**Kick-off: benchtop robotic microplate handler**

Screening laboratories want to run assays overnight without someone moving the plates. We will build a benchtop robot that grips microplates and carries them between a stack and single positions. We sell through laboratory dealers, whose technicians install and repair it on an island bench with hand tools. They must reach the mains parts without lifting the machine. Volume is 100 a year.

**Size and mass**
- The body fits within 1,000 mm wide, 650 mm deep with its connectors, and 850 mm high.
- No more than 80 kg.

**Labware**
- Plates to ANSI/SLAS 1 to 4 (127.76 x 85.48 mm), 14 to 31 mm high, all lying lengthwise along the bench.
- A stack for at least four 31 mm plates, and at least five single positions.
- Places for a plate lid, a tip rack and a trough of 76 x 68 x 26 mm.

**Handling**
- Payload 0.3 kg, proved at 0.5 kg.
- Speed 500 mm/s along the bench, 300 mm/s fore and aft, 150 mm/s vertically.
- A held plate must pass over the full stack.
- A power cut must not drop a plate, and a missed plate must be noticed.

**Connections and safety**
- 230 V through an IEC 60320 C14 inlet, at most 250 W; Ethernet by RJ45.
- The laboratory supplies a light curtain or an enclosure, connected by an 8-pole M12 plug (IEC 61076-2-101).
- An emergency stop within the operator's reach.
- IEC 61010-1. No gap of 12 mm or more may lead to a drive.

**Environment**
- Dry laboratory. The deck is wiped with 70% ethanol, and a spilled reservoir must not reach the mains parts.

We have an instrument maker's usual workshop and suppliers: machining, sheet metal, welding, printing, casting, moulding, extrusion, finishing, circuit boards and catalogue motion parts.

The designer's answer:

**Reaching every plate, and over the stack**

The stack sets the lift. Five 31 mm plates on a 12 mm base reach 167 mm above the deck, so I make the guides 172 mm high. A plate lifted from the bottom must rise 160 mm before it clears them. I take a 200 mm stroke. Six nests, the stack and a tip rack spread the plate centres over 542 mm along the bench and 252 mm fore and aft. The travels become 576 and 268 mm, with limit sensors 4 mm inside each end.

A jointed arm on a column behind the deck is the obvious alternative. Its farthest plate would lie over 400 mm away, and it would need a wrist to keep each plate lengthwise. A gantry keeps the plates square by its guides alone. I choose a beam that moves fore and aft, a head that runs along it, and a vertical ram.

With 0.5 kg held, I estimate 13.5 kg moving in Y, 5.5 kg in X and 1.8 kg in Z. At 2 m/s² the inertia forces are 27, 11 and 4 N. Z also carries 18 N of weight.

The beam is a hollow 6063 extrusion, 48 x 52 mm and 730 mm long. With the head's 54 N at mid-span it sags FL³/48EI, about 0.02 mm. The ram stands 88 mm ahead of the beam's face, so the head tries to roll off it. One size 15 rail on the front would resist that roll only across its own 15 mm width. I add a second one under the beam.

**Keeping a wide beam square**

Two Y motors would need to stay in step even during a fault. I use one, and an 18 mm cross shaft that drives a 15 mm belt on each side. At the rated 120 N the far pulley lags by less than 0.01 mm through twist. Each belt clamp has slots, and both are tightened last, with the beam square.

The motor is a NEMA 23 closed-loop stepper of 1.2 N m. Through 2:1 and a 20-tooth pulley of 9.55 mm pitch radius it holds 250 N, and I rate it at 120 N. Direct drive would leave about 60 N. That covers the 27 N of inertia, but the friction of two belts and four blocks is still unmeasured, so I keep the reduction as a reserve. The reduction belt pulls up to 100 N, so a jackshaft in two 608 bearings takes that load and the motor only turns a coupling.

X uses the same motor directly: 1.2 / 0.00955 = 126 N held, 60 N rated. Its pulley has an outboard bearing in a bridge, which takes about 60% of the belt's pull.

**A short head**

A 12 mm ball screw of 10 mm lead drives Z. With motor, brake and coupling in line above it, the head would end near 840 mm, almost at the limit. I hang the NEMA 17 motor beside the screw and join them by a 1:1 belt, so the top comes to 763 mm. The weight of 18 N puts only 0.03 N m on the screw, and the power-off brake holds 0.5 N m.

The ram is 12 mm steel bar. At 2 m/s² sideways, 3.6 N on a 272 mm cantilever bends it about 0.1 mm. The stack leaves 0.6 mm a side. Once the ram is 50 mm longer, as the head's finger gap demands, it bends about 0.2 mm.

**Holding on when the power goes**

A gripper closed by its motor could let go in a power cut, so a spring closes the jaws and the motor opens them. The spring has 0.8 mm wire, 45 coils and a rate of 0.3 N/mm. Stretched by 36 mm on a plate, it presses with 10.8 N a side. Holding 5 N then needs a friction coefficient of 0.23, and the 5.9 N as Z starts upward at 2 m/s² needs 0.27, which I expect silicone sleeves to exceed. Fully open, the spring asks 32 N of the pinion plus friction, and the gearmotor gives 0.35 N m / 5 mm = 70 N. Empty jaws close 1.5 mm further each, and the encoder reports the missed plate.

**Liquid above, mains below**

The deck is a 1.5 mm stainless skin on a 10 mm aluminium plate that carries every nest. After its windows that plate weighs 7.2 kg; in steel it would be 21 kg and use up nearly all the mass margin. The skin's holes are sealed, and a fillet of silicone joins it to the walls at the rear, so liquid leaves forward or sideways.

The whole mains circuit rides on a tray. Four screws free it, and it draws out 300 mm at the rear, until the drip cover is outside the wall. Only leads of 24 V or less, and earth, leave the tray.

Each motor driver sits near its motor, so just two cables, power and bus, flex in each long chain. There they bend at 8.5 diameters or more. The slots for the Y carriages and for the arm that tows the head are 11 mm wide.

**A hundred a year**

This volume doesn't repay moulds or casting tools. Frame plates are laser-cut 6061, then drilled and tapped. Uprights and cross rails are sawn 40 mm profile. Most covers are folded 5052 or 304 sheet, and the side shells are a rolled strip welded between two cheeks. Carriages, motor brackets and nests are milled in few set-ups, which asks for straight pockets and round inside corners. Pins and posts are turned. The beam has its own extrusion, because its cavity and screw ports run the full length; its rail seats are machined afterwards. Guides, screw, belts, motors, bearings, chains and electrical units are bought.

Assembly starts with the base frame, then the Y rails, shaft and belts, then the pan and the deck furniture. The beam is built on a bench and set on its feet, followed by the head and gripper. Covers and shells come next, and the wired tray slides in last. No lead runs to a side shell, so each lifts off after four screws. The gripper comes off the ram by two.

**Against the memo**

- Size: met. 900 mm wide now and 922 mm after the change at the stack, 564 mm deep over the rear sockets, which leaves 86 mm for their plugs, 763 mm high now and 813 mm after the change at the head. The stop station stands beside the body on a 2 m lead.
- Mass: 65 kg by estimate; to be weighed.
- Labware: met. The stack takes five 31 mm plates, and there are six nests, a lid rest, a tip-rack plate and a trough holder. How surely plates enter the nests, with 0.37 mm a side, is to be tested.
- Passing over the stack: met. At the upper sensor a 31 mm plate clears the guides by about 20 mm. Z must rise before Y moves.
- Payload: forces are covered; grip at 0.5 kg is to be tested.
- Speed: the motors turn at 500, 600 and 900 rpm for X, Y and Z, within the rated forces; to be tested. X misses 500 mm/s over its last 15 mm at the left, where it creeps; that stays open until the left housing has moved out, as below.
- Power cut and missed plate: provided for. The spring must also turn the gearhead back, which is to be tested.
- Power: 8.5 A at 24 V is 204 W at the peak, which leaves 46 W for the supply's losses. That asks an efficiency of at least 204 / 250 = 82%. It isn't shown until the supply's data sheet confirms it; otherwise the drivers' current limits must come down.
- Connections and stop: met. The curtain's contacts lie in series with the stop's two channels.
- Finger gaps: missed at the head. The head's right side is open over 84 mm beside the ram and the ball screw. Only the laboratory's curtain or enclosure keeps a hand out. The raised gripper comes 36 mm above the yoke's lowest position, so before release the ram must be 50 mm longer and the head as much higher, for a floor and a right wall that close to under 12 mm round the ram; how the gripper's lead passes that floor has still to be worked out. At the beam the need is met. Beyond the X chain, the gap above the beam leads to the X belt, where a guard covers only the front run. With an upper cover 15 mm shorter that gap would be 26 mm, so the cover reaches down to 3 mm above the ball blocks. That leaves 26 - 15 = 11 mm above the beam, and 11.5 mm above its rail.
- Spills and IEC 61010-1: to be tested. So is wiping with 70% ethanol, on the silicone seal and the nests' finishes.
- Service: met, if about 400 mm is free behind the machine, for the tray's 300 mm and a hand.

The weakest spot is at the stack, where the head stands only 14 mm from the left housing, and 7 mm at the buffer. A finger needs 25 mm (ISO 13854), so before release the left housing must move out by 25 - 7 + 4 = 22 mm, where the 4 mm allow for a squeezed buffer, and the beam's end with it, while the head's stop stays where it is. X creeps there at a 40 N limit, and the machine must not run without the laboratory's curtain or enclosure. The Z motor also has little in hand: at the drive's peak its belt pulls 26 N, where the motor allows 28 N. The belt's preload isn't in that sum. It has to be worked out before release, and peak and preload lowered if the shaft would bear more than the 28 N. The model still lacks the changes at the stack and the head.

design.py (build123d, millimetres) builds the pieces and their assembly, and ends with product, the parts list, where each made piece names the folder of its shop programs. Its other words: bodies: what moves as one, the first standing still; joins: how the copies of a body hold; joints: a tree, each at 0 in the pose drawn; stops: copies that meet at the end of a range; couples: gears, screws, belts and cables; springs: their two ends; cables: drawn only; order: each copy with the way it comes from, and how far; show: about six seconds of the product at work; beside: lies by the product; yearly: how many are made in a year; spec: the ratings, loads, sizes and flows of such a product; drives: what moves each axis; tools: tool points with their payload; unit: two parts of one bought reducer or screw. Part 1 of 6:

FILE: design.py
"""Benchtop Cartesian microplate handler: a Y gantry, an X head, a Z ram and a parallel gripper over a stainless deck."""
from collections import defaultdict
from functools import cache
from math import acos, asin, atan2, cos, degrees, pi, radians, sin, tan
from typing import NamedTuple

from build123d import *

# Datum: the middle of the front face, on the bench. Pieces that occur once are drawn from it; pieces that repeat, from their own middle.

RIGHT, LEFT, BACK, FRONT, UP, DOWN = (Vector(v) for v in ((1, 0, 0), (-1, 0, 0), (0, 1, 0), (0, -1, 0), (0, 0, 1), (0, 0, -1)))
SIDES = (1, -1)
CUT = Mode.SUBTRACT
STANDING = (Align.CENTER, Align.CENTER, Align.MIN)

# ---- Standard sizes ----
THREAD_PITCH = {2: 0.4, 2.5: 0.45, 3: 0.5, 4: 0.7, 5: 0.8, 6: 1, 8: 1.25, 10: 1.5}
CLEARANCE = {2: 2.4, 2.5: 2.9, 3: 3.4, 4: 4.5, 5: 5.5, 6: 6.6, 8: 9, 10: 11}
COUNTERBORE = {2: 4.4, 2.5: 5.2, 3: 6.5, 4: 8.1, 5: 9.5, 6: 11}
CAP, BUTTON, FLUSH, GRUB, HEX = "Cap screw", "Button screw", "Countersunk screw", "Set screw", "Hexagon screw"
STANDARD = {CAP: "ISO4762", BUTTON: "ISO7380", FLUSH: "ISO10642", GRUB: "ISO4026", HEX: "ISO4017"}
CAP_HEAD = {2: 3.8, 2.5: 4.5, 3: 5.5, 4: 7, 5: 8.5, 6: 10}
HEX_KEY = {2: 1.5, 2.5: 2, 3: 2.5, 4: 3, 5: 4, 6: 5, 8: 6}
NUTS = {3: (5.5, 2.4), 4: (7, 3.2)}  # across flats, height
WASHER, TAG, STUD_SEAT = (9, 4.3, 0.8), 0.8, 4.01  # ISO 7089 M4, ring terminal, hole for a flush stud in thick sheet
CLINCH = {3: (4.2, 6.3, 1.5), 5: (6.4, 8.7, 2)}  # shank, body, height
LEAD_IN, FLAT = 0.5, 0.5  # FLAT: the depth of the flat under a set screw
DOWEL, SMALL_DOWEL, SMALL_DOWEL_LENGTH, DOWEL_DEEP = 5, 3, 8, 5.5  # ISO 2338 m6; DOWEL_DEEP: a small one's blind hole
DOWEL_SEAT, DOWEL_FIT, DOWEL_HOLE = DOWEL - 0.02, DOWEL + 0.02, DOWEL + 0.2  # pressed, sliding, and free
SMALL_SEAT, SMALL_FIT = SMALL_DOWEL - 0.02, SMALL_DOWEL + 0.02
RAIL_SEAT, RAIL_ROOM, LEDGE = 1, 0.3, (3, 1.5)  # a rail lies against one side of a milled groove, with room at the other, and a ledge bears on its blocks' reference side
MICROPLATE = (127.76, 85.48, 14.35)  # ANSI/SLAS 1 and 2
MICROPLATE_BODY, MICROPLATE_FLANGE, WELL_PITCH = (125, 82.7), 2.4, 9  # ANSI/SLAS 3 and 4
DEEP_PLATE = 31
POCKET, POCKET_RADIUS = (128.5, 86.2), 1.6  # takes the ANSI/SLAS 1 footprint, whose corners may be R1.6


class Guide(NamedTuple):
    """A miniature profile rail and its ball block."""
    width: float
    rail_height: float
    pitch: float
    m: float
    sink: float
    height: float
    gap: float
    block: tuple
    holes: tuple
    deep: float


class Nema(NamedTuple):
    """A motor with four holes in its face, as NEMA has them: tapped, or plain through a flange of that thickness."""
    side: float
    length: float
    holes: float
    m: float
    pilot: float
    shaft: float
    reach: float
    flat: float
    flange: float = 0


class Clip(NamedTuple):
    """A P-clip: its bore, how far its screw lies from the cable, and the screw's thread."""
    bore: float
    reach: float
    m: float


class Screws(NamedTuple):
    """A set of like screws: where their heads bear, the way they go in, and how much they pass before the thread."""
    kind: str
    m: float
    length: float
    grip: float
    way: Vector
    at: list

    def on(self, side):
        """The set on the right (1), or its mirror image on the left (-1)."""
        return self._replace(way=Vector(side * self.way.X, self.way.Y, self.way.Z), at=[(side * x, y, z) for x, y, z in self.at])

    def moved(self, place):
        return self._replace(way=(place * Pos(self.way)).position - place.position, at=[tuple((place * Pos(p)).position) for p in self.at])


def row(middle, pitch, count):
    return [middle + pitch * (k - (count - 1) / 2) for k in range(count)]


def span(middle, size):
    return middle - size / 2, middle + size / 2


def grid(xs, ys, zs):
    """Every point that the given coordinates make."""
    xs, ys, zs = (v if isinstance(v, (list, tuple)) else [v] for v in (xs, ys, zs))
    return [(x, y, z) for x in xs for y in ys for z in zs]


GUIDE_15 = Guide(15, 10, 40, 3, 4.5, 16, 4, (42.1, 32), (20, 25), 4)
GUIDE_12 = Guide(12, 8, 25, 3, 4.5, 13, 3, (34.7, 27), (15, 20), 3.5)
GUIDE_9 = Guide(9, 6.5, 20, 3, 3.5, 10, 2, (39.9, 20), (16, 15), 3)  # with the long block
NEMA_23, FLANGE_HOLE, HEAD_ROOM = Nema(56.4, 56, 47.14, 5, 38.1, 8, 21, 15, 5), 5.1, 4.8  # HEAD_ROOM: the radius that its corners leave round a screw
NEMA_17 = Nema(42.3, 48, 31, 3, 22, 5, 24, 15)
GEARMOTOR = Nema(22, 44, 19 * cos(pi / 4), 2, 14, 4, 11.5, 9)  # a round 22 mm gearhead, its holes on a 19 mm circle
GRIP_CLIP, TRUNK_CLIP, LOOM_CLIP, CLIP_BAND, CLIP_LEGS = Clip(4, 10, 4), Clip(8, 12, 3), Clip(10, 13, 4), (10, 1.2), 2.6
ENCODER_LENGTH, ENCODER_SIDE, BRAKE_LENGTH, GRIP_ENCODER = 14, 41, 28, 6
BELT_PITCH, BELT_BACK, BELT_LAND, BELT_TOOTH = 3, 0.8, 0.38, 1.15  # HTD 3M
WIDE_BELT, NARROW_BELT, TEETH, BIG_TEETH, Z_TEETH = 15, 9, 20, 40, 36
PULLEY_R = TEETH * BELT_PITCH / (2 * pi)
PULLEY_HUB, PULLEY_FLANGE, PULLEY_PLAY = 7, 1.2, 1.6
BEARINGS = {"6900": (10, 13.8, 22, 6), "708": (8, 12.5, 22, 7), "608": (8, 12.5, 22, 7), "688": (8, 10.6, 16, 5), "686": (6, 8.2, 13, 5)}  # bore, inner ring, outside, width
BUFFER, STOP_POST = 10, 30
SENSOR, SENSOR_HOLE, SENSOR_GRIP, SENSOR_SPOT = (24, 8, 5), 20, 2.5, 4  # SENSOR_SPOT: from its end to the middle of its coil
OVERRUN = 4  # each limit sensor trips this far before its buffer, and outside the working travel
SPRING_PIN, SPRING_PIN_WALL, SPRING_PIN_SLOT = 3, 0.6, 0.36  # ISO 8752, as it sits in its drilled hole
D_SOCKET, D_HOLES = (26, 31), (19, 24)  # the flange and the screws of a D-size panel socket
SQUEEZE = 0.2  # of a cable's jacket in a clamp

# ---- Housing ----
HALF_WIDTH, DEPTH, BOTTOM, TOP, DECK, OPENING = 450, 550, 25, 600, 155, 375
CHEEK, STRIP, NOSE_RADIUS, EDGE_RADIUS = 4, 2, 50, 3
POST_DEPTH, TOP_BAND, BAND_RADIUS, SEAM_Y, INNER_SEAM_Y, SEAM = 32, 15, 18, 74, 302, (1.2, 0.4)
INSET_Y, INSET_Z, INSET_SHEET, INSET_REBATE, INSET_LAND = (78, 476), (155, 540), 1, 1.6, 8
HATCH_Y, HATCH_Z = (78, 296), (155, 440)
VENT_Y, VENT_Z, VENT_D = row(384, 14, 7), row(77, 8.5, 7), 3.8
LIGHT_X, LIGHT_Z, LIGHT, DIFFUSER, DIFFUSER_BACK = 413, 442.5, (8, 195), (20, 207), 6
LIGHT_BOARD, LIGHT_BOARD_Z, LIGHT_PORT = (24, 222), 421, (0, -101)
SKIN, THIN, GAP, GUARD_GAP = 1.5, 1, 0.5, 11.5  # sheet thicknesses, the gap between panels, and one that keeps a finger out
BAND_Y, BAND_SEAM, BAND_SCREW_X = 2, 97, 350
WALL_Y, WALL_LIP = DEPTH - THIN, 37
COVER_X, COVER_Z, TROUGH_LIP, ENGRAVED = OPENING + GAP, (437, 584), 10, (0.6, 0.25)
COVER_SEAM_Z, COVER_SEAM_R, DECK_SEAM = (442, 582), 10, (652, 35)  # the deck's: length and y
HOOK_HOLE, POST_HOOKS, COVER_HOOK, CHEEK_HOOK = 2.2, ((14, 22), 162), (284, 447), (303, 608)  # y and z of the holes that pieces hang by to be coated
SIDE_WINDOW = ((137, 290), (60, 120))
DUCT_X, DUCT, DUCT_WALL, DUCT_TOP, DUCT_OUTLET_Z = -347, (50, 25), 3, 500, 524
STAY_Y, STAY_THICK, STAY_TOP, LINER_TOP = (310, 340), 12, 470, 420

# ---- Frame ----
PLATE, PROFILE, SLOT_LIP, PROFILE_THREAD = 10, 40, 4.5, 28
SIDE_X = HALF_WIDTH - CHEEK
FRAME_X, FRAME_Z, SKIN_Z = SIDE_X - PLATE, BOTTOM + SKIN, DECK - SKIN
SUBPLATE_Z = SKIN_Z - PLATE
UPRIGHT_X, UPRIGHT_Y, UPRIGHT_LENGTH = FRAME_X - PROFILE / 2, (30, 498), 495
FOOT_PLATE, FOOT_M, FOOT_OFFSET = 12, 8, 12
UPRIGHT_Z, BUMPER_AT = FRAME_Z + FOOT_PLATE, (366, 10)
UPRIGHT_IN, FRAME_FRONT = FRAME_X - PROFILE, UPRIGHT_Y[0] - PROFILE / 2
BAY_Y = (UPRIGHT_Y[0] + PROFILE / 2, UPRIGHT_Y[1] - PROFILE / 2)
LINER_X, BELT_GUARD_X, BEAD = THIN - UPRIGHT_IN, OPENING + 2, 6  # their faces, and the fillet of sealant at the foot of the walls
POST_GAP_X, POST_GAP_Y = (OPENING + CHEEK + 1, UPRIGHT_IN - 1), (6, POST_DEPTH + 1)  # between a front post and its upright
RAIL_Y, RAIL_Z, RAIL_BOLT_X, FLOOR_BAR, FLOOR_BAR_Y = (72, 450), SUBPLATE_Z - PROFILE / 2, row(0, 210, 4), (30, 15), (230, 450)
PROFILE_SINK, BASE_BOLT_Z, BEARER_BOLT_Z, BEARER_Z = 13, (60, 130), (462, 520), (445, 592)
LUG_X, LUG_Y = 410, 490
SPACERS = [(100, 578), (298, 578), (470, 578), (57, 455), (528, 455)]
FAN_Y, FAN_Z, FAN = 384, 77, (60, 25, 50)  # side, depth, holes

# ---- Electrics, on a tray that draws out at the rear with the whole mains circuit ----
TRAY_SHEET, TRAY_HALF, TRAY_Y, TRAY_TRAVEL, TRAY_EAR, TRAY_FLANGE = 3, 224, (180, DEPTH), 300, (230, 20), (258, 112)  # ear: reach and length; flange: reach and top
PAN_TAB_X, BAR_TOP = (340, 372), FRAME_Z + FLOOR_BAR[1]
RUNNER_X, RUNNER_Y, RUNNER_HEIGHT, RUNNER_GROOVE = (219, 243), (175, DEPTH), 14, (12, 3.6)
TRAY_Z, TRAY_WINDOW_TOP = BAR_TOP + 5, 104
UNIT_Z, UNIT_FLANGE, UNIT_HOLE = TRAY_Z + TRAY_SHEET, (9, 3), 6
DRIP_HALF, DRIP_FOOT, DRIP_Y, DRIP_TOP, DRIP_LIP = 201, 15, (256, 542), 96, 7
LIP_HALF, LIP_Y, LIP_TAPE = DRIP_HALF - 6, DEPTH - 1.5, (5, 2)  # the foam tape is squeezed by a quarter
SUPPLY_AT, SUPPLY = (-75, 430), (215, 115, 30)
RELAY_AT, RELAY = (127, 430), (115, 100, 22.5)
FUSES_AT, FUSES = (140, 335), (50, 50, 22.5)
BOARD_AT, BOARD, BOARD_HOLES, BOARD_LIFT, LAMINATE = (-60, 310), (140, 90), (130, 80), 8, 1.6
DRIVER = (36, 24, 11)
SOCKET_Z, INLET_X, NETWORK_X, CURTAIN_X, STOP_SOCKET_X, SOCKET_THREAD = 76.5, -140, 46, 105, 150, (16, 12)
STOP_AT, STOP_CASE = (-495, 150), (68, 53)
LOOM_X, LOOM_Y, LOOM_APEX = (170, 280), (234, FLOOR_BAR_Y[0]), 15  # the clips on tray and floor bar, and the far end of the loop between them
TRAY_EARTHS, PAN_EARTH, FRAME_EARTH = [(-105, 505), (-190, 505), (-180, 300)], (-385, 275), (310, 95)

# ---- Y axis ----
Y_RANGE = (-182, 86)  # at the rear a finger still has 25 mm behind the beam (ISO 13854)
Y_RAIL_Y, Y_RAIL_Z, Y_RAIL_LENGTH, Y_BLOCKS = 277, 510, 390, (287, 338)
Y_RAIL_X = FRAME_X + RAIL_SEAT
Y_CARRIAGE_X = (Y_RAIL_X - GUIDE_15.height - 8, Y_RAIL_X - GUIDE_15.height)
Y_CARRIAGE_Y, Y_BUFFER_Z, CARRIAGE_SLOT = (268, 360), 480, span(sum(Y_CARRIAGE_X) / 2, 11)
SHAFT_Y, SHAFT_Z, SHAFT_D, SHAFT_END = 526, 560, 10, FRAME_X - GAP
SHAFT_BODY, WHEEL_BORE, SHAFT_GUARD_Z = 18, 16, 545
SHAFT_FIT, WHEEL_FIT, SHAFT_BEARING_FIT = SHAFT_D - 0.02, WHEEL_BORE - 0.02, BEARINGS["6900"][2] - 0.01
Y_BELT_X, Y_CENTRES, Y_CLAMP_Y = 413, 450, 313
SEAT_TOP, SEAT_THICK = SHAFT_Z - PULLEY_R - BELT_BACK, 6
Y_MOTOR_X, Y_MOTOR_Y, Y_MOTOR_Z, MOTOR_PLATE, REDUCTION_X, REDUCTION_TEETH = 290, 512, 92.2, 8, 386, 342
Y_PLATE_X, Y_HOUSING, Y_SLIDE = 364, 56, 6  # the bracket's face, and the side of the housing that slides on it by so much
JACK_X, JACK_COLLAR, JACK_FIT, JACK_FLOAT = (315, 392), (11, 18), BEARINGS["608"][0] - 0.02, 0.2
JACK_BEARINGS = [Y_PLATE_X - BEARINGS["608"][3] - k * (BEARINGS["608"][3] + JACK_COLLAR[1]) for k in (1, 0)]  # their left faces
COUPLING_X, COUPLING, COUPLING_SCREW_PITCH = 313, (25, 30), 20
CHAIN_HEIGHT, CHAIN_PITCH, CHAIN_WALL, CHAIN_HOLES, CHAIN_BRACKET, BRACKET_HOLES = 15, 20, 2, (5, 14), (20, 20, 4), 10
Y_CHAIN_X, Y_CHAIN_WIDTH, Y_CHAIN_R, Y_CHAIN_BEND, Y_CHAIN_RUNS = -389, 20, 43, 200, (235, 110)
TROUGH_CLIP_AT, CARRIAGE_CLIP_AT = (-383, 461), (346, 484)  # they grip the cables at the chain's fixed and moving ends
FLAG_Y, FLAG_Z, SENSING_GAP = (284, 344), (476, 492), 1
Y_SENSORS = (FLAG_Y[0] + Y_RANGE[0] + OVERRUN, FLAG_Y[1] + Y_RANGE[1] - OVERRUN)
FORK_END, FORK_GAP, ANCHOR = 20.5, 2.5, 8
IDLER_SLEEVE, IDLER_ROOM = 20, 0.3  # the sleeve's length, and its room between the fork's legs
CLAMP, CLAMP_HOLES, CLAMP_SHIFT = (36, 32, 6), (20, 24.5), 1.8  # a Y clamp shifts by over half a tooth each way

# ---- Beam and X axis ----
X_RANGE = (-139, 437)
END_X, END_Y, FOOT_Z, FOOT_Y = (365, 373), (303, 400), (425, 435), (303, 360)
BEAM_FRONT, BEAM_Y, BEAM_Z = 340, (352, 400), (440, 492)
BEAM_PORTS, PORT_THREAD = [(360, 466), (392, 448), (392, 484)], 14
X_RAIL_Z, X_RAIL_LENGTH, LOWER_RAIL_Y = 484, 720, 376
UPPER_COVER_Z, LOWER_COVER_Z, CAP_LIP_Z, TAB_Y = (503, 588), (426, 463), 591, 314  # the upper cover leaves less than a finger above the beam, and clears the X blocks by 3
CAP_BACK, CAP_FLANGE, CAP_STANDOFF = BEAM_Y[1] - 11, (358, 355), TOP - UPPER_COVER_Z[1]  # the tow arm's slot is less than a finger; the flange under the cap: reach and back
X_BELT_Y, X_BELT_Z, X_MOTOR_X, X_MOTOR_Z, X_CENTRES = 371, 582.5, -336, 563, 678
X_BEARING_Z, X_BEARING_FIT, JOURNAL = X_BELT_Z + 10, BEARINGS["688"][2], (NEMA_23.shaft, 12)  # the seat is H7, a sliding fit
BRIDGE_X, BRIDGE_WIDTH = (X_MOTOR_X - 14.5, X_MOTOR_X + 12), 28  # the bridge: inside of its leg, and tip
NIP_GUARD_AT, NIP_GUARD = (X_MOTOR_X + 24.5, X_BELT_Y, X_MOTOR_Z + MOTOR_PLATE), (12, 22)
X_GUARD_X, X_GUARD_Z = (NIP_GUARD_AT[0] + 8.5, X_MOTOR_X + X_CENTRES - 14), X_BELT_Z - WIDE_BELT / 2 - 5  # its ends, and the underside of its shelf
X_CHAIN_Y, X_CHAIN_WIDTH, X_CHAIN_R, X_CHAIN_BEND, X_CHAIN_RUNS = 362, 20, 30, -192, (452, 94)  # at the left buffer a whole link of the upper run is still straight
X_CHAIN_Z = (BEAM_Z[1] + CHAIN_HEIGHT / 2, BEAM_Z[1] + CHAIN_HEIGHT / 2 + 2 * X_CHAIN_R)
BEAM_BOARD_AT, BEAM_BOARD, BEAM_BOARD_HOLES, BOARD_BRACKET_Y, BEAM_CLIP_AT = (-200, 521), (100, 48), (92, 40), (374, 394), (230, 392)
X_BUFFER, X_SENSORS, X_SENSOR_Z = (331, 490), (-300, 300), 425
X_TARGET, X_TARGET_Y = (X_SENSORS[0] - X_RANGE[0] - OVERRUN, X_SENSORS[1] - X_RANGE[1] + OVERRUN), (343, 357)  # the neck of the X foot
CABLE_WAY_Y, CABLE_WAY_DEEP, CABLE_HOLE, LEAD_HOLE, CABLE_NOTCH, LEAD_Z = 341, 8, 18, 9.5, (-315, 366, 459), 455.5  # each hole passes its leads' plugs
FOOT_LANES, FOOT_LANE_X, FOOT_LANE_Z = {5: 345, 3.5: 356.5}, -sum(Y_CARRIAGE_X) / 2, FOOT_Z[1] - CABLE_WAY_DEEP / 2  # each cable's diameter and its y
GUIDE_Y, GUIDE_ENDS, GUIDE_R = (CABLE_WAY_Y + GAP, FOOT_Y[1] - GAP), (-374, 451), 15.5  # the cable guide; x and z of its ends

# ---- Head and Z axis ----
Z_RANGE = (-122, 78)
RAM_X, RAM_Y, RAM_D, RAM_Z = -130, 264, 12, (394, 650)
RAM_FIT, FOOT_BEARING_FIT = RAM_D + 0.02, BEARINGS["686"][2] - 0.01
HEAD_X, HEAD_FRONT, HEAD_Z, HEAD_RETURN, HEAD_SEAM, HEAD_FACET = (RAM_X - 99, RAM_X + 5), 190, (390, 757), 208, 290, (11, 6)
HOOD_X, HOOD_FACET, HOOD_Z, LID = RAM_X + 18, 13, (616, 752), 8
CAP_AT, CAP_D, CAP_HEIGHT, CAP_SPIGOT, CAP_SPIGOT_HEIGHT = (RAM_X - 30, 256), 86, 11, 64, 4
COLUMN_X, COLUMN_Z, COLUMN_CHEEK, COLUMN_SCREW_Z = (RAM_X - 82, RAM_X + 14), 388, 4, (412, 570)
BACKPLATE_Y, CARRIAGE_Y, CARRIAGE_Z = (292, 302), (326, 336), (400, 604)
FINGER_RELIEF = (RAM_X - 50, CARRIAGE_Z[0])  # left of this x the column ends at this z, 8.5 over the finger as the Z buffer is met
X_BLOCKS, X_FOOT_Z = (RAM_X - 57, RAM_X - 13), (416, 424)
TOW_X, TOW_SHEET, BELT_REAR, CLAMP_PAD = RAM_X - 8, 2, X_BELT_Y + PULLEY_R + BELT_BACK, 9.5
X_CLAMP_Z, X_CLAMP_ROW = (X_BELT_Z - 18, X_BELT_Z + 11), X_BELT_Z - 14  # its screws lie under the belt, so that it runs 5 below the cap
TOW_Y, TOW_END = (BELT_REAR + CLAMP_PAD, BELT_REAR + CLAMP_PAD + TOW_SHEET), X_CHAIN_BEND + X_CHAIN_RUNS[1]
TOW_BRACKET = (CHAIN_PITCH, CHAIN_HEIGHT, TOW_Y[0] - X_CHAIN_Y - X_CHAIN_WIDTH / 2 - 0.2)
TOW_CABLE, TOW_CABLE_X, CABLE_CLAMP_X, CABLE_CLAMP_Z, CABLE_CLAMP_THICK = 3.5, TOW_END + 14, (TOW_END - 7, TOW_END + 20), (578, 590), 5
ARCH_X, ARCH, ARCH_R, ARCH_Z = RAM_X + 20, (40, 25), 74, 621
Z_RAIL_X, Z_RAIL_Z, Z_RAIL_LENGTH, Z_BLOCKS = RAM_X - 28, 590, 285, (594, 630)
Z_RAIL_Y = BACKPLATE_Y[0] + RAIL_SEAT
SLIDE_Y = (Z_RAIL_Y - GUIDE_12.height - 14, Z_RAIL_Y - GUIDE_12.height)
YOKE_Z, SLIDE_TOP = (556, 576), 648
SCREW_X, SCREW_D, SCREW_LEAD, NUT_FLANGE, NUT_HOLES = RAM_X - 76, 12, 10, 10, 22.6
LOWER_BLOCK_Z, TOP_BLOCK_Z, Z_BUFFER_Y = (412, 424), (674, 692), 282
BEARING_TOP = TOP_BLOCK_Z[1] + 0.1  # the pair stands proud of its seat, so that the retainer clamps it
BEARING_Z = BEARING_TOP - 2 * BEARINGS["708"][3]
Z_MOTOR_Z, Z_BELT_Z, Z_CENTRES = 688, 707.5, 58.5
Z_MOTOR_AT = (SCREW_X + 0.6 * Z_CENTRES, RAM_Y - 0.8 * Z_CENTRES)
ROOF_Z, ROOF_POSTS = (724, 727), [(SCREW_X - 1, 216), (SCREW_X - 13, 287), (SCREW_X + 24.5, 276)]  # the pulley guard
Z_CLIP_AT, GRIP_LANE_X = (SCREW_X - 14, 256), SCREW_X + 13  # the Z motor's leads on it, and the gripper's
CLIP_AT, LOOP_AT, LOOP_Z = (SCREW_X - 2, 218), [(SCREW_X - 2, 201), (RAM_X - GRIP_CLIP.reach, 243)], 520  # the gripper's lead: its fixed clip, and the legs and foot of its loop
Z_SENSOR_X, Z_SENSORS = RAM_X - 62, (YOKE_Z[0] + Z_RANGE[0] + OVERRUN - SENSOR_SPOT, YOKE_Z[1] + Z_RANGE[1] - OVERRUN + SENSOR_SPOT)  # their ends
HEAD_BOARD_AT, HEAD_BOARD, HEAD_BOARD_HOLES, HEAD_BOARD_LIFT = (RAM_X - 34, 637), (84, 70), (76, 62), 6

# ---- Gripper ----
JAW_RANGE = (-1.5, 8.5)
HELD_Z, FINGER_Z, BAR_Z, BAR_HALF, BAR_BACK = 277, (306, 312), (323, 336), 45.5, 276
BODY_HALF, BODY_Y, BODY_Z, PINION_Z, FACE_PLATE = 22, (228, 246), (341, 373), 357, 2
ADAPTER_Z, COLLAR_D, COLLAR_TOP, COLLAR_FLANGE, COLLAR_NECK, COLLAR_BORE, COLLAR_PIN_Z = (373, 385), 32, 424, 4, 18, 8, 405
GRIP_MOTOR_Y, YOKE_PIN, COLLAR_PIN, FINGER_REBATE, FINGER_SINK = 240, 24, 16, 1.5, 3.2
FINGER_THICK = FINGER_Z[1] - FINGER_Z[0] + FINGER_REBATE
MODULE, PINION_TEETH, RACK, RACK_ENDS, RACK_GAPS = 0.5, 20, (4.5, 5.5), (-54, 36), (-4, 9)
RACK_WAY = RACK[0] + 0.7  # each rack is carried by its jaw, and runs clear of the body and the face
PINION_R, TOOTH_PITCH, RACK_Y = MODULE * PINION_TEETH / 2, pi * MODULE, BODY_Y[0] + RACK_WAY / 2
RACK_HOLE_X, RACK_HOLE_Z = RACK_ENDS[0] + 3.5, MODULE - RACK[1] / 2
JAW_X, JAW_BACK, JAW_BLOCK, JAW_FOOT = (47, 54), 276, 22, 5.5
JAW_RAIL_Z, JAW_RAIL_LENGTH, RAIL_POCKET = 331, 101, (12.5, 5.5)  # each end of the rail reaches into a pocket of its jaw
JAW_Z = JAW_RAIL_Z + GUIDE_9.height
PAD_D, PIN_D, PIN_Y, PIN_LENGTH = 9, 7, 25, 24
PIN_X = MICROPLATE_BODY[0] / 2 + PAD_D / 2 - 0.2  # the pads are squeezed
SPRING_Z, SPRING_LENGTH, SPRING_D, SPRING_WIRE, SPRING_COILS, SPRING_FREE = 317.5, 84, 7.5, 0.8, 45, 48

# ---- Deck ----
ROWS, SEAT, RIM = (115, 248, 344), 34, 2
FRONT_NESTS = [(-78, ROWS[0]), (110, ROWS[0])]
BLACK_NESTS = [(-132, 307), (110, ROWS[1]), (280, ROWS[1]), (280, ROWS[2])]
NEST, NEST_BASE, NEST_POST, NEST_DOWELS = (145, 94), (126, 86, 22), (14, 50), grid((-56, 56), 22, 0)
NEST_LUG, NEST_LEAD_IN, NEST_FOOT_X, NEST_FOOT, TOMMY_HOLE = 12, 1.5, (72, 84), (100, 6), (3.2, 38)  # the foot: length and height; the hole: diameter and height
NEST_POSTS = grid(row(0, POCKET[0] + NEST_POST[0], 2), row(0, 79, 2), 0)
LID_REST_AT, LID_REST, LID_SEAT, LID_POCKET = (-108, 211), (145, 94, 46), 38, (129, 86.6)  # takes a lid of the ANSI/SLAS 1 footprint
TEACH_AT, TEACH = (-5, 290), (58, 90, 50)
TROUGH_AT, TROUGH = (148, ROWS[2]), (76, 68, 26)
RACK_AT, RACK_PLATE = (277, 120), (138, 96, 6)
STACK_POCKET = (129, 86.8)  # takes the ANSI/SLAS 1 footprint, with 0.6 a side
STACK_AT, STACK_X, STACK_Y, STACK_BASE, STACK_TOP, STACK_PLATES = (-262, 92), (-93.5, STACK_POCKET[0] / 2), (-STACK_POCKET[1] / 2, 113), 12, 172, 5
STACK_POST, STACK_LEDGE, STACK_FLANGE_END, STACK_LAP = (12, 6), 2, -56, 94  # the corner guide's front leg and thickness
STACK_POST_DOWEL = [(STACK_X[1] + 2, STACK_Y[0] - 2, STACK_BASE)]
STACK_GAP, STACK_ROD, STACK_DOWELS, STACK_FLARE = 33, 10, grid((-70, 40), 98, 0), (2, 14)  # flare: 8 degrees, so that a gripped plate slides in and doesn't tip
STACK_RODS = grid(-(STACK_POCKET[0] + STACK_ROD) / 2, (-37.5, 37.5), STACK_BASE) + grid((-50, 50), (STACK_POCKET[1] + STACK_ROD) / 2, STACK_BASE)
DECK_PINS = [(-355, 14), (-170, 60), (20, 66), (202, 60), (355, 60), (-172, 150), (16, 195), (202, 195)]
DECK_KNOBS = [(-336, 26), (336, 37), (352, 37)]
STUD_M, STUD_LENGTH, DOWEL_LENGTH, COLUMN_DOWEL = 6, 10, 20, 40
SMALL_STUD, PIN_STUD = (4, 10), (4, 6)  # thread and length
STOP_STUD = (4, END_X[1] - END_X[0])  # ends flush with the right end plate, which passes the inner cover

# ---- Screw sets: each gives both pieces their holes, and places its screws ----
RAIL_SCREWS = Screws(FLUSH, 8, 30, PLATE, LEFT, grid(SIDE_X, RAIL_Y, RAIL_Z))
FLOOR_BAR_SCREWS = Screws(FLUSH, 5, 20, PLATE, LEFT, grid(SIDE_X, (-8, 8), 8.5))
BASE_BOLTS = Screws(CAP, 6, 35, PROFILE - PROFILE_SINK, RIGHT, grid(UPRIGHT_IN + PROFILE_SINK, UPRIGHT_Y, BASE_BOLT_Z))
FOOT_PLATE_SCREW = Screws(FLUSH, 8, 30, FOOT_PLATE, UP, [(0, 0, 0)])
BEARER_BOLTS = BASE_BOLTS._replace(at=grid(UPRIGHT_IN + PROFILE_SINK, UPRIGHT_Y, BEARER_BOLT_Z))
SUBPLATE_BOLTS = BASE_BOLTS._replace(way=UP, at=grid(RAIL_BOLT_X, RAIL_Y, SUBPLATE_Z - BASE_BOLTS.grip))
UPRIGHT_BOLTS = BASE_BOLTS._replace(at=grid(PROFILE_SINK - PROFILE / 2, 0, [z - UPRIGHT_Z for z in BASE_BOLT_Z + BEARER_BOLT_Z]))
CROSS_RAIL_BOLTS = SUBPLATE_BOLTS._replace(at=grid(RAIL_BOLT_X, 0, PROFILE_SINK - PROFILE / 2))
PAN_SCREWS = Screws(BUTTON, 4, 10, SKIN, UP, grid(FRAME_X + PLATE / 2, (105, 260, 535), BOTTOM))
PAN_BAR_SCREWS = PAN_SCREWS._replace(at=grid((-170, 170), 0, -SKIN))
SUPPLY_SCREWS = Screws(FLUSH, 4, 6, TRAY_SHEET, UP, grid(row(SUPPLY_AT[0], 150, 2), row(SUPPLY_AT[1], 50, 2), TRAY_Z))
UNITS = [(RELAY_AT, RELAY), (FUSES_AT, FUSES)]
UNIT_SCREWS = Screws(BUTTON, 3, 6, UNIT_FLANGE[1], DOWN, [p for (x, y), size in UNITS for p in grid(row(x, size[0] + 2 * UNIT_HOLE, 2), y, UNIT_Z + UNIT_FLANGE[1])])
FRAME_EARTH_SCREW = Screws(BUTTON, 4, 8, TAG, LEFT, [(TAG - FRAME_X, *FRAME_EARTH)])
BOARD_SCREWS = Screws(BUTTON, 3, 6, LAMINATE, DOWN, grid(row(BOARD_AT[0], BOARD_HOLES[0], 2), row(BOARD_AT[1], BOARD_HOLES[1], 2), TRAY_Z + BOARD_LIFT + LAMINATE))
FAN_SCREWS = Screws(CAP, 4, 30, FAN[1], RIGHT, grid(FRAME_X - FAN[1], row(FAN_Y, FAN[2], 2), row(FAN_Z, FAN[2], 2)))
RUNNER_SCREWS = Screws(FLUSH, 4, 20, RUNNER_HEIGHT, DOWN, grid(RUNNER_X[1] - 6, FLOOR_BAR_Y, BAR_TOP + RUNNER_HEIGHT))
TRAY_STOP = Screws(CAP, 4, 12, 0, UP, [(TRAY_HALF + 3, TRAY_Y[0] + TRAY_EAR[1] + TRAY_TRAVEL + 2, BAR_TOP)])  # crosses the runner's groove, where the tray's ear meets it
TRAY_SCREWS = Screws(BUTTON, 3, 8, TRAY_SHEET + THIN, FRONT, grid(TRAY_FLANGE[0] - 6, DEPTH + TRAY_SHEET, (66, 102)))
DRIP_SCREWS = Screws(BUTTON, 3, 4, THIN, DOWN, grid(DRIP_HALF + DRIP_FOOT / 2, (DRIP_Y[0] + 20, DRIP_Y[1] - 20), UNIT_Z + THIN))
SKIN_SCREWS = Screws(BUTTON, 3, 6, SKIN, BACK, grid((-BAND_SCREW_X, BAND_SCREW_X), BAND_Y, 104))
BAND_SCREWS = Screws(BUTTON, 5, 8, SKIN, BACK, grid((-BAND_SCREW_X, BAND_SCREW_X), BAND_Y, 83))
WALL_SCREWS = Screws(BUTTON, 4, 10, THIN, FRONT, grid(FRAME_X + PLATE / 2, DEPTH, (45, 135, 475, 530)))
WALL_DECK_SCREWS = WALL_SCREWS._replace(at=grid((-200, 0, 200), DEPTH, SUBPLATE_Z + PLATE / 2))
DUCT_SCREWS = Screws(BUTTON, 3, 4, THIN, FRONT, grid(DUCT_X + 15, DEPTH, (200, 460)))
SHAFT_GUARD_SCREWS = Screws(BUTTON, 3, 5, THIN, FRONT, grid(row(0, 230, 4), DEPTH, SHAFT_GUARD_Z - 8))
SHELL_SCREWS = Screws(FLUSH, 4, 12, CHEEK, LEFT, [(HALF_WIDTH, 107, 139), (HALF_WIDTH, 107, 53), (HALF_WIDTH, 437, 56)])
SHELL_TOP_SCREW = Screws(BUTTON, 5, 8, STRIP, DOWN, [(LUG_X, LUG_Y, TOP)])
LUG_SCREWS = Screws(FLUSH, 3, 12, TOP - STRIP - BEARER_Z[1], DOWN, grid(FRAME_X + PLATE / 2, row(LUG_Y, 14, 2), TOP - STRIP))
INLET_SCREWS = Screws(BUTTON, 3, 6, 3, FRONT, grid(INLET_X, DEPTH + TRAY_SHEET + 3, row(SOCKET_Z, 40, 2)))
NETWORK_SCREWS = INLET_SCREWS._replace(at=[(NETWORK_X + k * D_HOLES[0] / 2, DEPTH + TRAY_SHEET + 3, SOCKET_Z + k * D_HOLES[1] / 2) for k in SIDES])
STAY_BASE_SCREWS = Screws(CAP, 4, 16, 5.5, RIGHT, grid(-FRAME_X - 5.5, sum(STAY_Y) / 2, (120, 140)))
STAY_TOP_SCREWS = STAY_BASE_SCREWS._replace(at=grid(-FRAME_X - 5.5, row(sum(STAY_Y) / 2, 14, 2), 458))
SHIELD_Z = (200, 380)
LINER_STAY_SCREWS = Screws(BUTTON, 3, 8, THIN, FRONT, grid(STAY_THICK / 2 - FRAME_X, STAY_Y[1] + THIN, SHIELD_Z))
LINER_SCREWS = Screws(BUTTON, 4, 12, THIN, LEFT, grid(THIN - UPRIGHT_IN, UPRIGHT_Y[1], SHIELD_Z))
GUARD_SCREWS = Screws(BUTTON, 4, 12, THIN, BACK, grid(UPRIGHT_X, BAY_Y[1] - THIN, SHIELD_Z))
SLOT_STRIP_SCREWS = Screws(BUTTON, 3, 6, STRIP, UP, grid(FRAME_X + PLATE / 2, (110, 290, 440), BEARER_Z[0] - STRIP))
SPACER_SCREWS = Screws(CAP, 4, 12, 5.5, LEFT, [(FRAME_X + 5.5, y, z) for y, z in SPACERS])
SHAFT_BLOCK_SCREWS = SPACER_SCREWS._replace(at=grid(FRAME_X + 5.5, SHAFT_Y, row(SHAFT_Z, 33, 2)))
Y_IDLER_Y = SHAFT_Y - Y_CENTRES
ANCHOR_Y = (Y_IDLER_Y - FORK_END - FORK_GAP - ANCHOR, Y_IDLER_Y - FORK_END - FORK_GAP)
ANCHOR_SCREWS = SPACER_SCREWS._replace(at=grid(FRAME_X + 5.5, sum(ANCHOR_Y) / 2, row(SHAFT_Z, 18, 2)))
TENSION_SCREWS = Screws(CAP, 4, 12, 3.8 + FORK_GAP, LEFT, grid(FORK_END + FORK_GAP + 3.8, 0, (-5.5, 5.5)))
Y_BRACKET_SCREWS = Screws(CAP, 4, 16, 5.5, DOWN, grid(Y_PLATE_X + MOTOR_PLATE / 2, row(Y_MOTOR_Y, 28, 2), SUBPLATE_Z + 5.5))
Y_MOTOR_SCREWS = Screws(CAP, NEMA_23.m, 12, NEMA_23.flange, RIGHT, grid(Y_MOTOR_X - NEMA_23.flange, row(Y_MOTOR_Y, NEMA_23.holes, 2), row(Y_MOTOR_Z, NEMA_23.holes, 2)))
Y_HOUSING_SCREWS = Screws(HEX, 4, 16, MOTOR_PLATE, LEFT, grid(Y_PLATE_X + MOTOR_PLATE, row(Y_MOTOR_Y, 44, 2), row(Y_MOTOR_Z, 44, 2)))  # a spanner reaches them from the rear
COUPLING_SCREWS = Screws(GRUB, 4, 6, 0, LEFT, grid(NEMA_23.shaft / 2 - FLAT + 6, 0, row(0, COUPLING_SCREW_PITCH, 2)))  # each bears on its shaft's flat
Y_RAIL_SCREWS = Screws(CAP, 3, 12, 5.5, RIGHT, grid(Y_RAIL_X - 5.5, row(Y_RAIL_Y, GUIDE_15.pitch, 10), Y_RAIL_Z))
Y_BLOCK_SCREWS = Screws(CAP, 3, 8, 4.5, RIGHT, [p for y in Y_BLOCKS for p in grid(Y_CARRIAGE_X[1] - 4.5, row(y, GUIDE_15.holes[0], 2), row(Y_RAIL_Z, GUIDE_15.holes[1], 2))])
SEAT_SCREWS = Screws(CAP, 3, 10, 2.5, DOWN, grid(sum(Y_CARRIAGE_X) / 2, row(Y_CLAMP_Y, 68, 2), SEAT_TOP - 3.5))
CLAMP_GRIP = CLAMP[2] + BELT_BACK + BELT_LAND
Y_CLAMP_SCREWS = Screws(CAP, 3, 12, CLAMP_GRIP, DOWN, grid(row(Y_BELT_X, CLAMP_HOLES[1], 2), row(Y_CLAMP_Y, CLAMP_HOLES[0], 2), SEAT_TOP + CLAMP_GRIP))
Y_BRACKET_AT = (Y_CHAIN_X, Y_CHAIN_BEND + Y_CHAIN_RUNS[1] - CHAIN_BRACKET[0] / 2, SEAT_TOP - SEAT_THICK)
Y_TOW_SCREWS = Screws(BUTTON, 3, 8, CHAIN_WALL, UP, grid(Y_CHAIN_X, row(Y_BRACKET_AT[1], BRACKET_HOLES, 2), Y_BRACKET_AT[2] - CHAIN_WALL))
Y_CHAIN_STUDS = grid(Y_CHAIN_X, [Y_CHAIN_BEND + Y_CHAIN_RUNS[0] - d for d in CHAIN_HOLES], COVER_Z[0])  # flush, since the beam's foot passes under them
Y_SENSOR_Z = Y_RAIL_Z - GUIDE_15.block[1] / 2 - 1
Y_SENSOR_SCREWS = Screws(CAP, 2.5, 8, SENSOR_GRIP, LEFT, grid(SENSOR_GRIP - FRAME_X, Y_SENSORS, Y_SENSOR_Z - SENSOR_HOLE))
FLAG_SCREWS = Screws(CAP, 3, 10, 4.5, LEFT, grid(4.5 - Y_CARRIAGE_X[1], row(FLAG_Y[0] + 24, 24, 2), sum(FLAG_Z) / 2))
FOOT_CARRIAGE_SCREWS = Screws(CAP, 4, 20, PLATE, UP, grid(sum(Y_CARRIAGE_X) / 2, (310, 334), FOOT_Z[0]))
FOOT_BEAM_SCREWS = Screws(CAP, 4, 20, PLATE, UP, grid(sum(END_X) / 2, (310, 334), FOOT_Z[0]))
GUIDE_SCREWS = Screws(BUTTON, 3, 8, PLATE - CABLE_WAY_DEEP, UP, grid((-396, -380), 351, FOOT_Z[0]))
FOOT_DOWELS = {x: grid(x, (316, 354), FOOT_Z[1]) for x in (sum(END_X) / 2, sum(Y_CARRIAGE_X) / 2)}  # they square the beam to the right Y rail; the left end follows
BEAM_SCREWS = Screws(FLUSH, 5, 20, END_X[1] - END_X[0], LEFT, [(END_X[1], y, z) for y, z in BEAM_PORTS])
X_RAIL_SCREWS = Screws(CAP, 3, 12, 5.5, BACK, grid(row(0, GUIDE_15.pitch, 18), BEAM_Y[0] - 5.5, X_RAIL_Z))
LOWER_RAIL_SCREWS = X_RAIL_SCREWS._replace(way=UP, at=grid(row(0, GUIDE_15.pitch, 18), LOWER_RAIL_Y, BEAM_Z[0] - 5.5))
X_BRACKET_SCREWS = Screws(CAP, 4, 12, 3.5, RIGHT, grid(-END_X[0] - 3.5, row(X_BELT_Y, 28, 2), X_MOTOR_Z + MOTOR_PLATE / 2))
X_MOTOR_SCREWS = Y_MOTOR_SCREWS._replace(way=UP, at=grid(row(X_MOTOR_X, NEMA_23.holes, 2), row(X_BELT_Y, NEMA_23.holes, 2), X_MOTOR_Z - NEMA_23.flange))
BRIDGE_SCREWS = Screws(CAP, 4, 20, 14, DOWN, grid(X_MOTOR_X - 22.5, row(X_BELT_Y, 15, 2), X_MOTOR_Z + MOTOR_PLATE + 14))
X_CHAIN_SCREWS = Screws(BUTTON, 3, 6, CHAIN_WALL, DOWN, grid([X_CHAIN_BEND + X_CHAIN_RUNS[0] - d for d in CHAIN_HOLES], X_CHAIN_Y, BEAM_Z[1] + CHAIN_WALL))
X_SENSOR_SCREWS = Screws(CAP, 2.5, 8, SENSOR_GRIP, BACK, grid(X_SENSORS, BEAM_Y[0] - SENSOR_GRIP, X_SENSOR_Z + SENSOR_HOLE))
UPPER_COVER_SCREWS = Screws(BUTTON, 3, 8, STRIP, RIGHT, grid(END_X[0] - STRIP, 322, (530, 573)))
LOWER_COVER_SCREWS = Screws(BUTTON, 3, 8, SKIN, RIGHT, grid(END_X[0] - SKIN, 322, (442, 456)))
CAP_SCREWS = Screws(BUTTON, 3, 8, SKIN, DOWN, grid(sum(END_X) / 2 - 1, (352, 360), TOP))
CAP_FLANGE_SCREWS = Screws(BUTTON, 3, 8, STRIP + THIN, UP, grid(row(0, 240, 3), CAP_FLANGE[1] - 5, UPPER_COVER_Z[1] - STRIP - THIN))
REAR_COVER_SCREWS = Screws(BUTTON, 3, 6, STRIP, FRONT, grid(row(0, 220, 4), BEAM_Y[1] + STRIP, 466))
REAR_END_SCREWS = Screws(BUTTON, 3, 8, STRIP, FRONT, grid(sum(END_X) / 2, BEAM_Y[1] + STRIP, 585))
BOARD_BRACKET_SCREWS = Screws(BUTTON, 3, 6, SKIN, DOWN, grid(row(BEAM_BOARD_AT[0], 60, 2), BOARD_BRACKET_Y[0] + 10, BEAM_Z[1] + SKIN))
BEAM_BOARD_SCREWS = Screws(BUTTON, 3, 5, LAMINATE, FRONT, grid(row(BEAM_BOARD_AT[0], BEAM_BOARD_HOLES[0], 2), BOARD_BRACKET_Y[0] + BOARD_LIFT + LAMINATE, row(BEAM_BOARD_AT[1], BEAM_BOARD_HOLES[1], 2)))
X_BLOCK_SCREWS = Screws(CAP, 3, 10, 6.5, BACK, [p for x in X_BLOCKS for p in grid(row(x, GUIDE_15.holes[0], 2), CARRIAGE_Y[1] - 6.5, row(X_RAIL_Z, GUIDE_15.holes[1], 2))])
LOWER_BLOCK_SCREWS = Screws(CAP, 3, 8, 4.5, UP, [p for x in X_BLOCKS for p in grid(row(x, GUIDE_15.holes[0], 2), row(LOWER_RAIL_Y, GUIDE_15.holes[1], 2), X_FOOT_Z[1] - 4.5)])
X_FOOT_SCREWS = Screws(CAP, 4, 12, 5.5, BACK, grid(row(sum(X_TARGET) / 2 - 23, 23, 3), CARRIAGE_Y[1] - 5.5, sum(X_FOOT_Z) / 2))
TOW_SCREWS = Screws(CAP, 4, 10, TOW_SHEET, DOWN, grid(row(TOW_X, 20, 2), sum(CARRIAGE_Y) / 2, CARRIAGE_Z[1] + TOW_SHEET))
X_CLAMP_SCREWS = Screws(FLUSH, 3, 16, CLAMP_PAD, FRONT, grid(row(TOW_X, CLAMP_HOLES[0], 2), TOW_Y[0], X_CLAMP_ROW))
PAD_SCREWS = Screws(BUTTON, 3, 8, TOW_SHEET, FRONT, grid(row(TOW_X, CLAMP_HOLES[0], 2), TOW_Y[1], X_BELT_Z))
CABLE_CLAMP_SCREWS = Screws(FLUSH, 3, 8, CABLE_CLAMP_THICK, FRONT, grid((TOW_CABLE_X - 16, TOW_CABLE_X - 8), TOW_Y[1] + CABLE_CLAMP_THICK, sum(CABLE_CLAMP_Z) / 2))
X_TOW_SCREWS = Screws(BUTTON, 3, 6, CHAIN_WALL, BACK, grid(row(TOW_END - CHAIN_PITCH / 2, BRACKET_HOLES, 2), TOW_Y[0] - CHAIN_WALL, X_CHAIN_Z[1]))
COLUMN_SCREWS = Screws(CAP, 3, 12, 6.8, BACK, grid(COLUMN_X[0] + 10, BACKPLATE_Y[1] - 6.8, (440, COLUMN_SCREW_Z[1])) + grid(COLUMN_X[1] - 10, BACKPLATE_Y[1] - 6.8, COLUMN_SCREW_Z))
COLUMN_DOWELS = grid(Z_RAIL_X - 13, CARRIAGE_Y[1], (405, 566))  # they stand the Z rail square to the X rail
CHEEK_SCREWS = {side: Screws(BUTTON, 3, 8, COLUMN_CHEEK, LEFT * side, grid(x + side * COLUMN_CHEEK, (sum(BACKPLATE_Y) / 2, sum(CARRIAGE_Y) / 2), COLUMN_SCREW_Z)) for side, x in zip((-1, 1), COLUMN_X)}
Z_RAIL_SCREWS = Screws(CAP, 3, 10, 3.5, BACK, grid(Z_RAIL_X, Z_RAIL_Y - 3.5, row(Z_RAIL_Z, GUIDE_12.pitch, 11)))
Z_BLOCK_SCREWS = Screws(CAP, 3, 14, 10.8, BACK, [p for z in Z_BLOCKS for p in grid(row(Z_RAIL_X, GUIDE_12.holes[1], 2), SLIDE_Y[1] - 10.8, row(z, GUIDE_12.holes[0], 2))])
YOKE_SCREWS = Screws(CAP, 4, 20, 14, UP, grid(row(Z_RAIL_X, 11, 2), sum(SLIDE_Y) / 2, YOKE_Z[1] - 14))
YOKE_DOWELS = grid(row(Z_RAIL_X, 22, 2), sum(SLIDE_Y) / 2, YOKE_Z[1])
NUT_SCREWS = Screws(CAP, 4, 20, NUT_FLANGE, DOWN, grid(row(SCREW_X, NUT_HOLES, 2), row(RAM_Y, NUT_HOLES, 2), YOKE_Z[1] + NUT_FLANGE))
LOWER_SUPPORT_SCREWS = Screws(CAP, 3, 16, PLATE, FRONT, grid((SCREW_X + 10, SCREW_X + 20), BACKPLATE_Y[1], sum(LOWER_BLOCK_Z) / 2))

TOP_SUPPORT_SCREWS = Screws(CAP, 4, 20, PLATE, FRONT, grid((SCREW_X + 8, SCREW_X + 23), BACKPLATE_Y[1], sum(TOP_BLOCK_Z) / 2))
RETAINER_SCREWS = Screws(CAP, 3, 8, 3, DOWN, grid(row(SCREW_X, 22, 2), row(RAM_Y, 22, 2), BEARING_TOP + 3))
Z_MOTOR_SCREWS = Screws(CAP, 3, 8, TOP_BLOCK_Z[1] - Z_MOTOR_Z, DOWN, grid(row(Z_MOTOR_AT[0], NEMA_17.holes, 2), row(Z_MOTOR_AT[1], NEMA_17.holes, 2), TOP_BLOCK_Z[1]))
ROOF_SCREWS = Screws(FLUSH, 3, 8, ROOF_Z[1] - ROOF_Z[0], DOWN, [(*at, ROOF_Z[1]) for at in ROOF_POSTS])
Z_SENSOR_SCREWS = Screws(CAP, 2.5, 8, SENSOR_GRIP, BACK, grid(Z_SENSOR_X, BACKPLATE_Y[0] - SENSOR_GRIP, (Z_SENSORS[0] + SENSOR_HOLE, Z_SENSORS[1] - SENSOR_HOLE)))
HEAD_BOARD_SCREWS = Screws(BUTTON, 3, 5, LAMINATE, FRONT, grid(row(HEAD_BOARD_AT[0], HEAD_BOARD_HOLES[0], 2), BACKPLATE_Y[1] + HEAD_BOARD_LIFT + LAMINATE, row(HEAD_BOARD_AT[1], HEAD_BOARD_HOLES[1], 2)))
LID_SCREWS = Screws(CAP, 4, 12, 3.5, DOWN, grid((COLUMN_X[0] + 8, COLUMN_X[1] - 8), sum(BACKPLATE_Y) / 2, HOOD_Z[1] - LID + 3.5))
TOP_CAP_SCREWS = Screws(CAP, 3, 12, 7, DOWN, grid(CAP_AT[0], row(CAP_AT[1], 74, 2), HOOD_Z[1] + 7))
COVER_LID_SCREWS = Screws(BUTTON, 3, 8, SKIN, RIGHT, grid(HEAD_X[0], (215, 275), HOOD_Z[1] - LID / 2))
COVER_FOOT_SCREWS = COVER_LID_SCREWS._replace(at=grid(HEAD_X[0], (260, 280), sum(LOWER_BLOCK_Z) / 2))
HOOD_SCREWS = Screws(BUTTON, 3, 8, SKIN, FRONT, grid((RAM_X - 80, RAM_X - 40, RAM_X), CARRIAGE_Y[1], HOOD_Z[1] - LID / 2))
ARCH_TOP_SCREWS = Screws(BUTTON, 3, 6, 3, FRONT, grid(RAM_X - 10, CARRIAGE_Y[1] + 3, row(ARCH_Z + ARCH_R, 11, 2)))
ARCH_FOOT_SCREWS = Screws(BUTTON, 3, 4, CHAIN_WALL, DOWN, grid(RAM_X - 10, (356, 370), CARRIAGE_Z[1] + TOW_SHEET + CHAIN_WALL))
RAM_SET_SCREWS = Screws(GRUB, 4, 6, 0, BACK, grid(RAM_X, RAM_Y - RAM_D / 2 - 6, row(sum(YOKE_Z) / 2, 10, 2)))
COLLAR_SET_SCREWS = Screws(GRUB, 3, 4, 0, LEFT, grid(RAM_X + RAM_D / 2 + 4, RAM_Y, row(COLLAR_PIN_Z, 8, 2)))
RAM_PINS = {YOKE_PIN: (RAM_X, RAM_Y, sum(YOKE_Z) / 2), COLLAR_PIN: (RAM_X, RAM_Y, COLLAR_PIN_Z)}  # by length, with their middles: they carry and clock the gripper
COLLAR_SCREWS = Screws(CAP, 3, 10, COLLAR_FLANGE, DOWN, grid(RAM_X, row(RAM_Y, 25, 2), ADAPTER_Z[1] + COLLAR_FLANGE))
COLLAR_DOWELS = [(RAM_X + k * 12.5 * cos(pi / 4), RAM_Y + k * 12.5 * sin(pi / 4), ADAPTER_Z[1]) for k in SIDES]
ADAPTER_SCREWS = Screws(CAP, 3, 12, 7.5, DOWN, grid(row(RAM_X, 19, 2), 242.5, BODY_Z[1] + 7.5))
ADAPTER_DOWELS = grid(row(RAM_X, 19, 2), 235.8, BODY_Z[1])
BAR_SCREWS = Screws(CAP, 3, 16, 9.5, UP, grid(row(RAM_X, 12, 2), 241, BAR_Z[1] - 9.5))
BAR_DOWELS = grid(row(RAM_X, 17, 2), 232, BAR_Z[1])
GRIP_MOTOR_SCREWS = Screws(CAP, 2, 6, 3, BACK, grid(row(RAM_X, GEARMOTOR.holes, 2), GRIP_MOTOR_Y - 3, row(PINION_Z, GEARMOTOR.holes, 2)))
FACE_SCREWS = Screws(BUTTON, 3, 8, FACE_PLATE, BACK, grid(row(RAM_X, 28, 2), BODY_Y[0] - FACE_PLATE, PINION_Z))
JAW_RAIL_SCREWS = Screws(CAP, 3, 8, 3, DOWN, grid(row(RAM_X, GUIDE_9.pitch, 5), RAM_Y, JAW_RAIL_Z + 3))
JAW_SCREWS = Screws(CAP, 3, 8, JAW_FOOT, DOWN, grid(row(JAW_BLOCK, GUIDE_9.holes[0], 2), row(RAM_Y, GUIDE_9.holes[1], 2), JAW_Z + JAW_FOOT))
FINGER_SCREWS = Screws(CAP, 3, 8, FINGER_Z[1] - FINGER_Z[0] - FINGER_SINK, UP, grid(sum(JAW_X) / 2, row(RAM_Y, 13, 2), FINGER_Z[0] + FINGER_SINK))
RACK_SCREW = Screws(CAP, 2, 10, RACK[0], BACK, [(RACK_HOLE_X, -RACK[0] / 2, RACK_HOLE_Z)])
RACK_STOP = Screws(CAP, 2, 4, 0, BACK, [(BODY_HALF + JAW_RANGE[1] + CAP_HEAD[2] / 2, -RACK[0] / 2, RACK_HOLE_Z)])
NEST_SCREWS = Screws(CAP, 4, 40, SEAT - 4.5 + SKIN, DOWN, grid((-56, 56), 0, SEAT - 4.5))
NEST_FOOT_SCREW = Screws(CAP, 4, 16, NEST_FOOT[1] + SKIN, DOWN, [(sum(NEST_FOOT_X) / 2, 0, NEST_FOOT[1])])
TROUGH_SCREWS = NEST_SCREWS._replace(at=grid((-25, 25), 0, SEAT - 4.5))
LID_REST_SCREWS = NEST_SCREWS._replace(at=grid((-64, 64), 0, SEAT - 4.5))
TEACH_SCREWS = Screws(CAP, 4, 55, 45 + SKIN, DOWN, grid((-21, 21), (-37, 37), 45))
RACK_PLATE_SCREWS = Screws(FLUSH, 4, 12, RACK_PLATE[2] - RIM + SKIN, DOWN, grid((-50, 50), 0, RACK_PLATE[2] - RIM))
STACK_SCREWS = Screws(CAP, 4, 16, 7 + SKIN, DOWN, grid((-70, 40), 75, 7))
STACK_LEFT_SCREWS = Screws(BUTTON, 3, 8, SKIN, RIGHT, grid(STACK_X[0] - SKIN, (-20, 32, 84), STACK_BASE / 2))
STACK_REAR_SCREWS = Screws(BUTTON, 3, 8, SKIN, FRONT, grid((-45, 20), STACK_Y[1] + SKIN, STACK_BASE / 2))
STACK_SIDE_SCREWS = Screws(BUTTON, 3, 8, SKIN, LEFT, grid(STACK_X[1] + SKIN, (40, 95), STACK_BASE / 2))
STACK_TIE_SCREWS = Screws(BUTTON, 3, 6, SKIN, RIGHT, grid(STACK_X[0] - 2 * SKIN, STACK_LAP + 7, (90, 160)))
STACK_CORNER_SCREWS = Screws(CAP, 3, 16, 7, UP, [(STACK_X[1] - 8, STACK_Y[0] - STACK_POST[1] / 2, STACK_BASE - 7), (STACK_X[1] + STACK_POST[1] / 2, -STACK_GAP - 4, STACK_BASE - 7)])


def on_deck(at):
    return Pos(*at, DECK)


def seated(at, way, across=None):
    """The place of a part whose own z points along way."""
    return Plane(at, x_dir=across, z_dir=way).location


DECK_SCREWS = [
    *(NEST_SCREWS.moved(on_deck(at)) for at in FRONT_NESTS + BLACK_NESTS), *(NEST_FOOT_SCREW.moved(on_deck(at)) for at in FRONT_NESTS), TROUGH_SCREWS.moved(on_deck(TROUGH_AT)),
    LID_REST_SCREWS.moved(on_deck(LID_REST_AT)), TEACH_SCREWS.moved(on_deck(TEACH_AT)),
    RACK_PLATE_SCREWS.moved(on_deck(RACK_AT)), STACK_SCREWS.moved(on_deck(STACK_AT))]
DECK_POSTS = [(x + dx, y + dy) for x, y in FRONT_NESTS for dx, dy, _ in NEST_POSTS]
DECK_STUDS = DECK_POSTS + DECK_PINS + DECK_KNOBS
DECK_DOWELS = [(x + dx, y + dy) for (x, y), pins in [*((at, NEST_DOWELS) for at in BLACK_NESTS), (STACK_AT, STACK_DOWELS)] for dx, dy, _ in pins]
FLOOR_BARS = [Pos(0, y, FRAME_Z) for y in FLOOR_BAR_Y]
RUNNER_MIDDLE = Pos(0, sum(RUNNER_Y) / 2, 0)
FOOT_PLATES = [Pos(side * UPRIGHT_X, y, FRAME_Z) * Rot(0, 0, turn) for side, turns in ((1, (180, 270)), (-1, (270, 180))) for y, turn in zip(UPRIGHT_Y, turns)]
FEET = [tuple((plate * Pos(FOOT_OFFSET, FOOT_OFFSET, -FRAME_Z)).position) for plate in FOOT_PLATES]
Y_IDLER = {side: seated((side * Y_BELT_X, Y_IDLER_Y, SHAFT_Z), RIGHT, FRONT) for side in SIDES}
X_IDLER = Pos(X_MOTOR_X + X_CENTRES, X_BELT_Y, X_BELT_Z)
RACKS = {1: Pos(RAM_X, RACK_Y, PINION_Z + PINION_R) * Rot(0, 180, 0), -1: Pos(RAM_X, RACK_Y, PINION_Z - PINION_R)}
TRAY_CLIPS = [Pos(side * LOOM_X[0], LOOM_Y[0], UNIT_Z) * Rot(0, 0, 90 - 90 * side) for side in SIDES]
BAR_CLIPS = [Pos(side * LOOM_X[1], LOOM_Y[1], BAR_TOP) * Rot(0, 0, 90 - 90 * side) for side in SIDES]
TROUGH_CLIP, CARRIAGE_CLIP = Pos(*TROUGH_CLIP_AT, COVER_Z[0] + SKIN) * Rot(0, 0, 180), seated((-Y_CARRIAGE_X[0], *CARRIAGE_CLIP_AT), RIGHT, FRONT)
BEAM_CLIP, Z_CLIP = Pos(*BEAM_CLIP_AT, BEAM_Z[1]) * Rot(0, 0, -90), Pos(*Z_CLIP_AT, ROOF_Z[1])
HEAD_CLIP, RAM_CLIP = Pos(*CLIP_AT, ROOF_Z[1]), Pos(RAM_X - GRIP_CLIP.reach, RAM_Y, RAM_Z[1])


def clip_screw(clip, *places):
    """The screws of P-clips; an M4 one has a washer."""
    grip = CLIP_LEGS + WASHER[2] * (clip.m == 4)
    sets = [Screws(BUTTON, clip.m, 2 * clip.m, grip, DOWN, [(clip.reach, 0, grip)]).moved(place) for place in places]
    return sets[0]._replace(at=[screws.at[0] for screws in sets])


# ---- Features, used inside a BuildPart ----
def block(xs, ys, zs, mode=Mode.ADD):
    """A box between the given limits."""
    with Locations(tuple(sum(v) / 2 for v in (xs, ys, zs))):
        Box(*(abs(v[1] - v[0]) for v in (xs, ys, zs)), mode=mode)


def boss(d, at, way, length, start=0.0, mode=Mode.ADD):
    with Locations(*[seated(Vector(p) + way * start, way) for p in at]):
        Cylinder(d / 2, length, align=STANDING, mode=mode)


def hole(d, at, way, depth, start=0.0):
    boss(d, at, way, depth, start, CUT)


def countersink(mouth, d, at, way):
    with Locations(*[seated(p, way) for p in at]):
        Cone(mouth / 2, d / 2, (mouth - d) / 2, align=STANDING, mode=CUT)


def seat(d, at, way, depth):
    """A bore that fits, with its lead-in."""
    hole(d, at, way, depth)
    countersink(d + 2 * LEAD_IN, d, at, way)
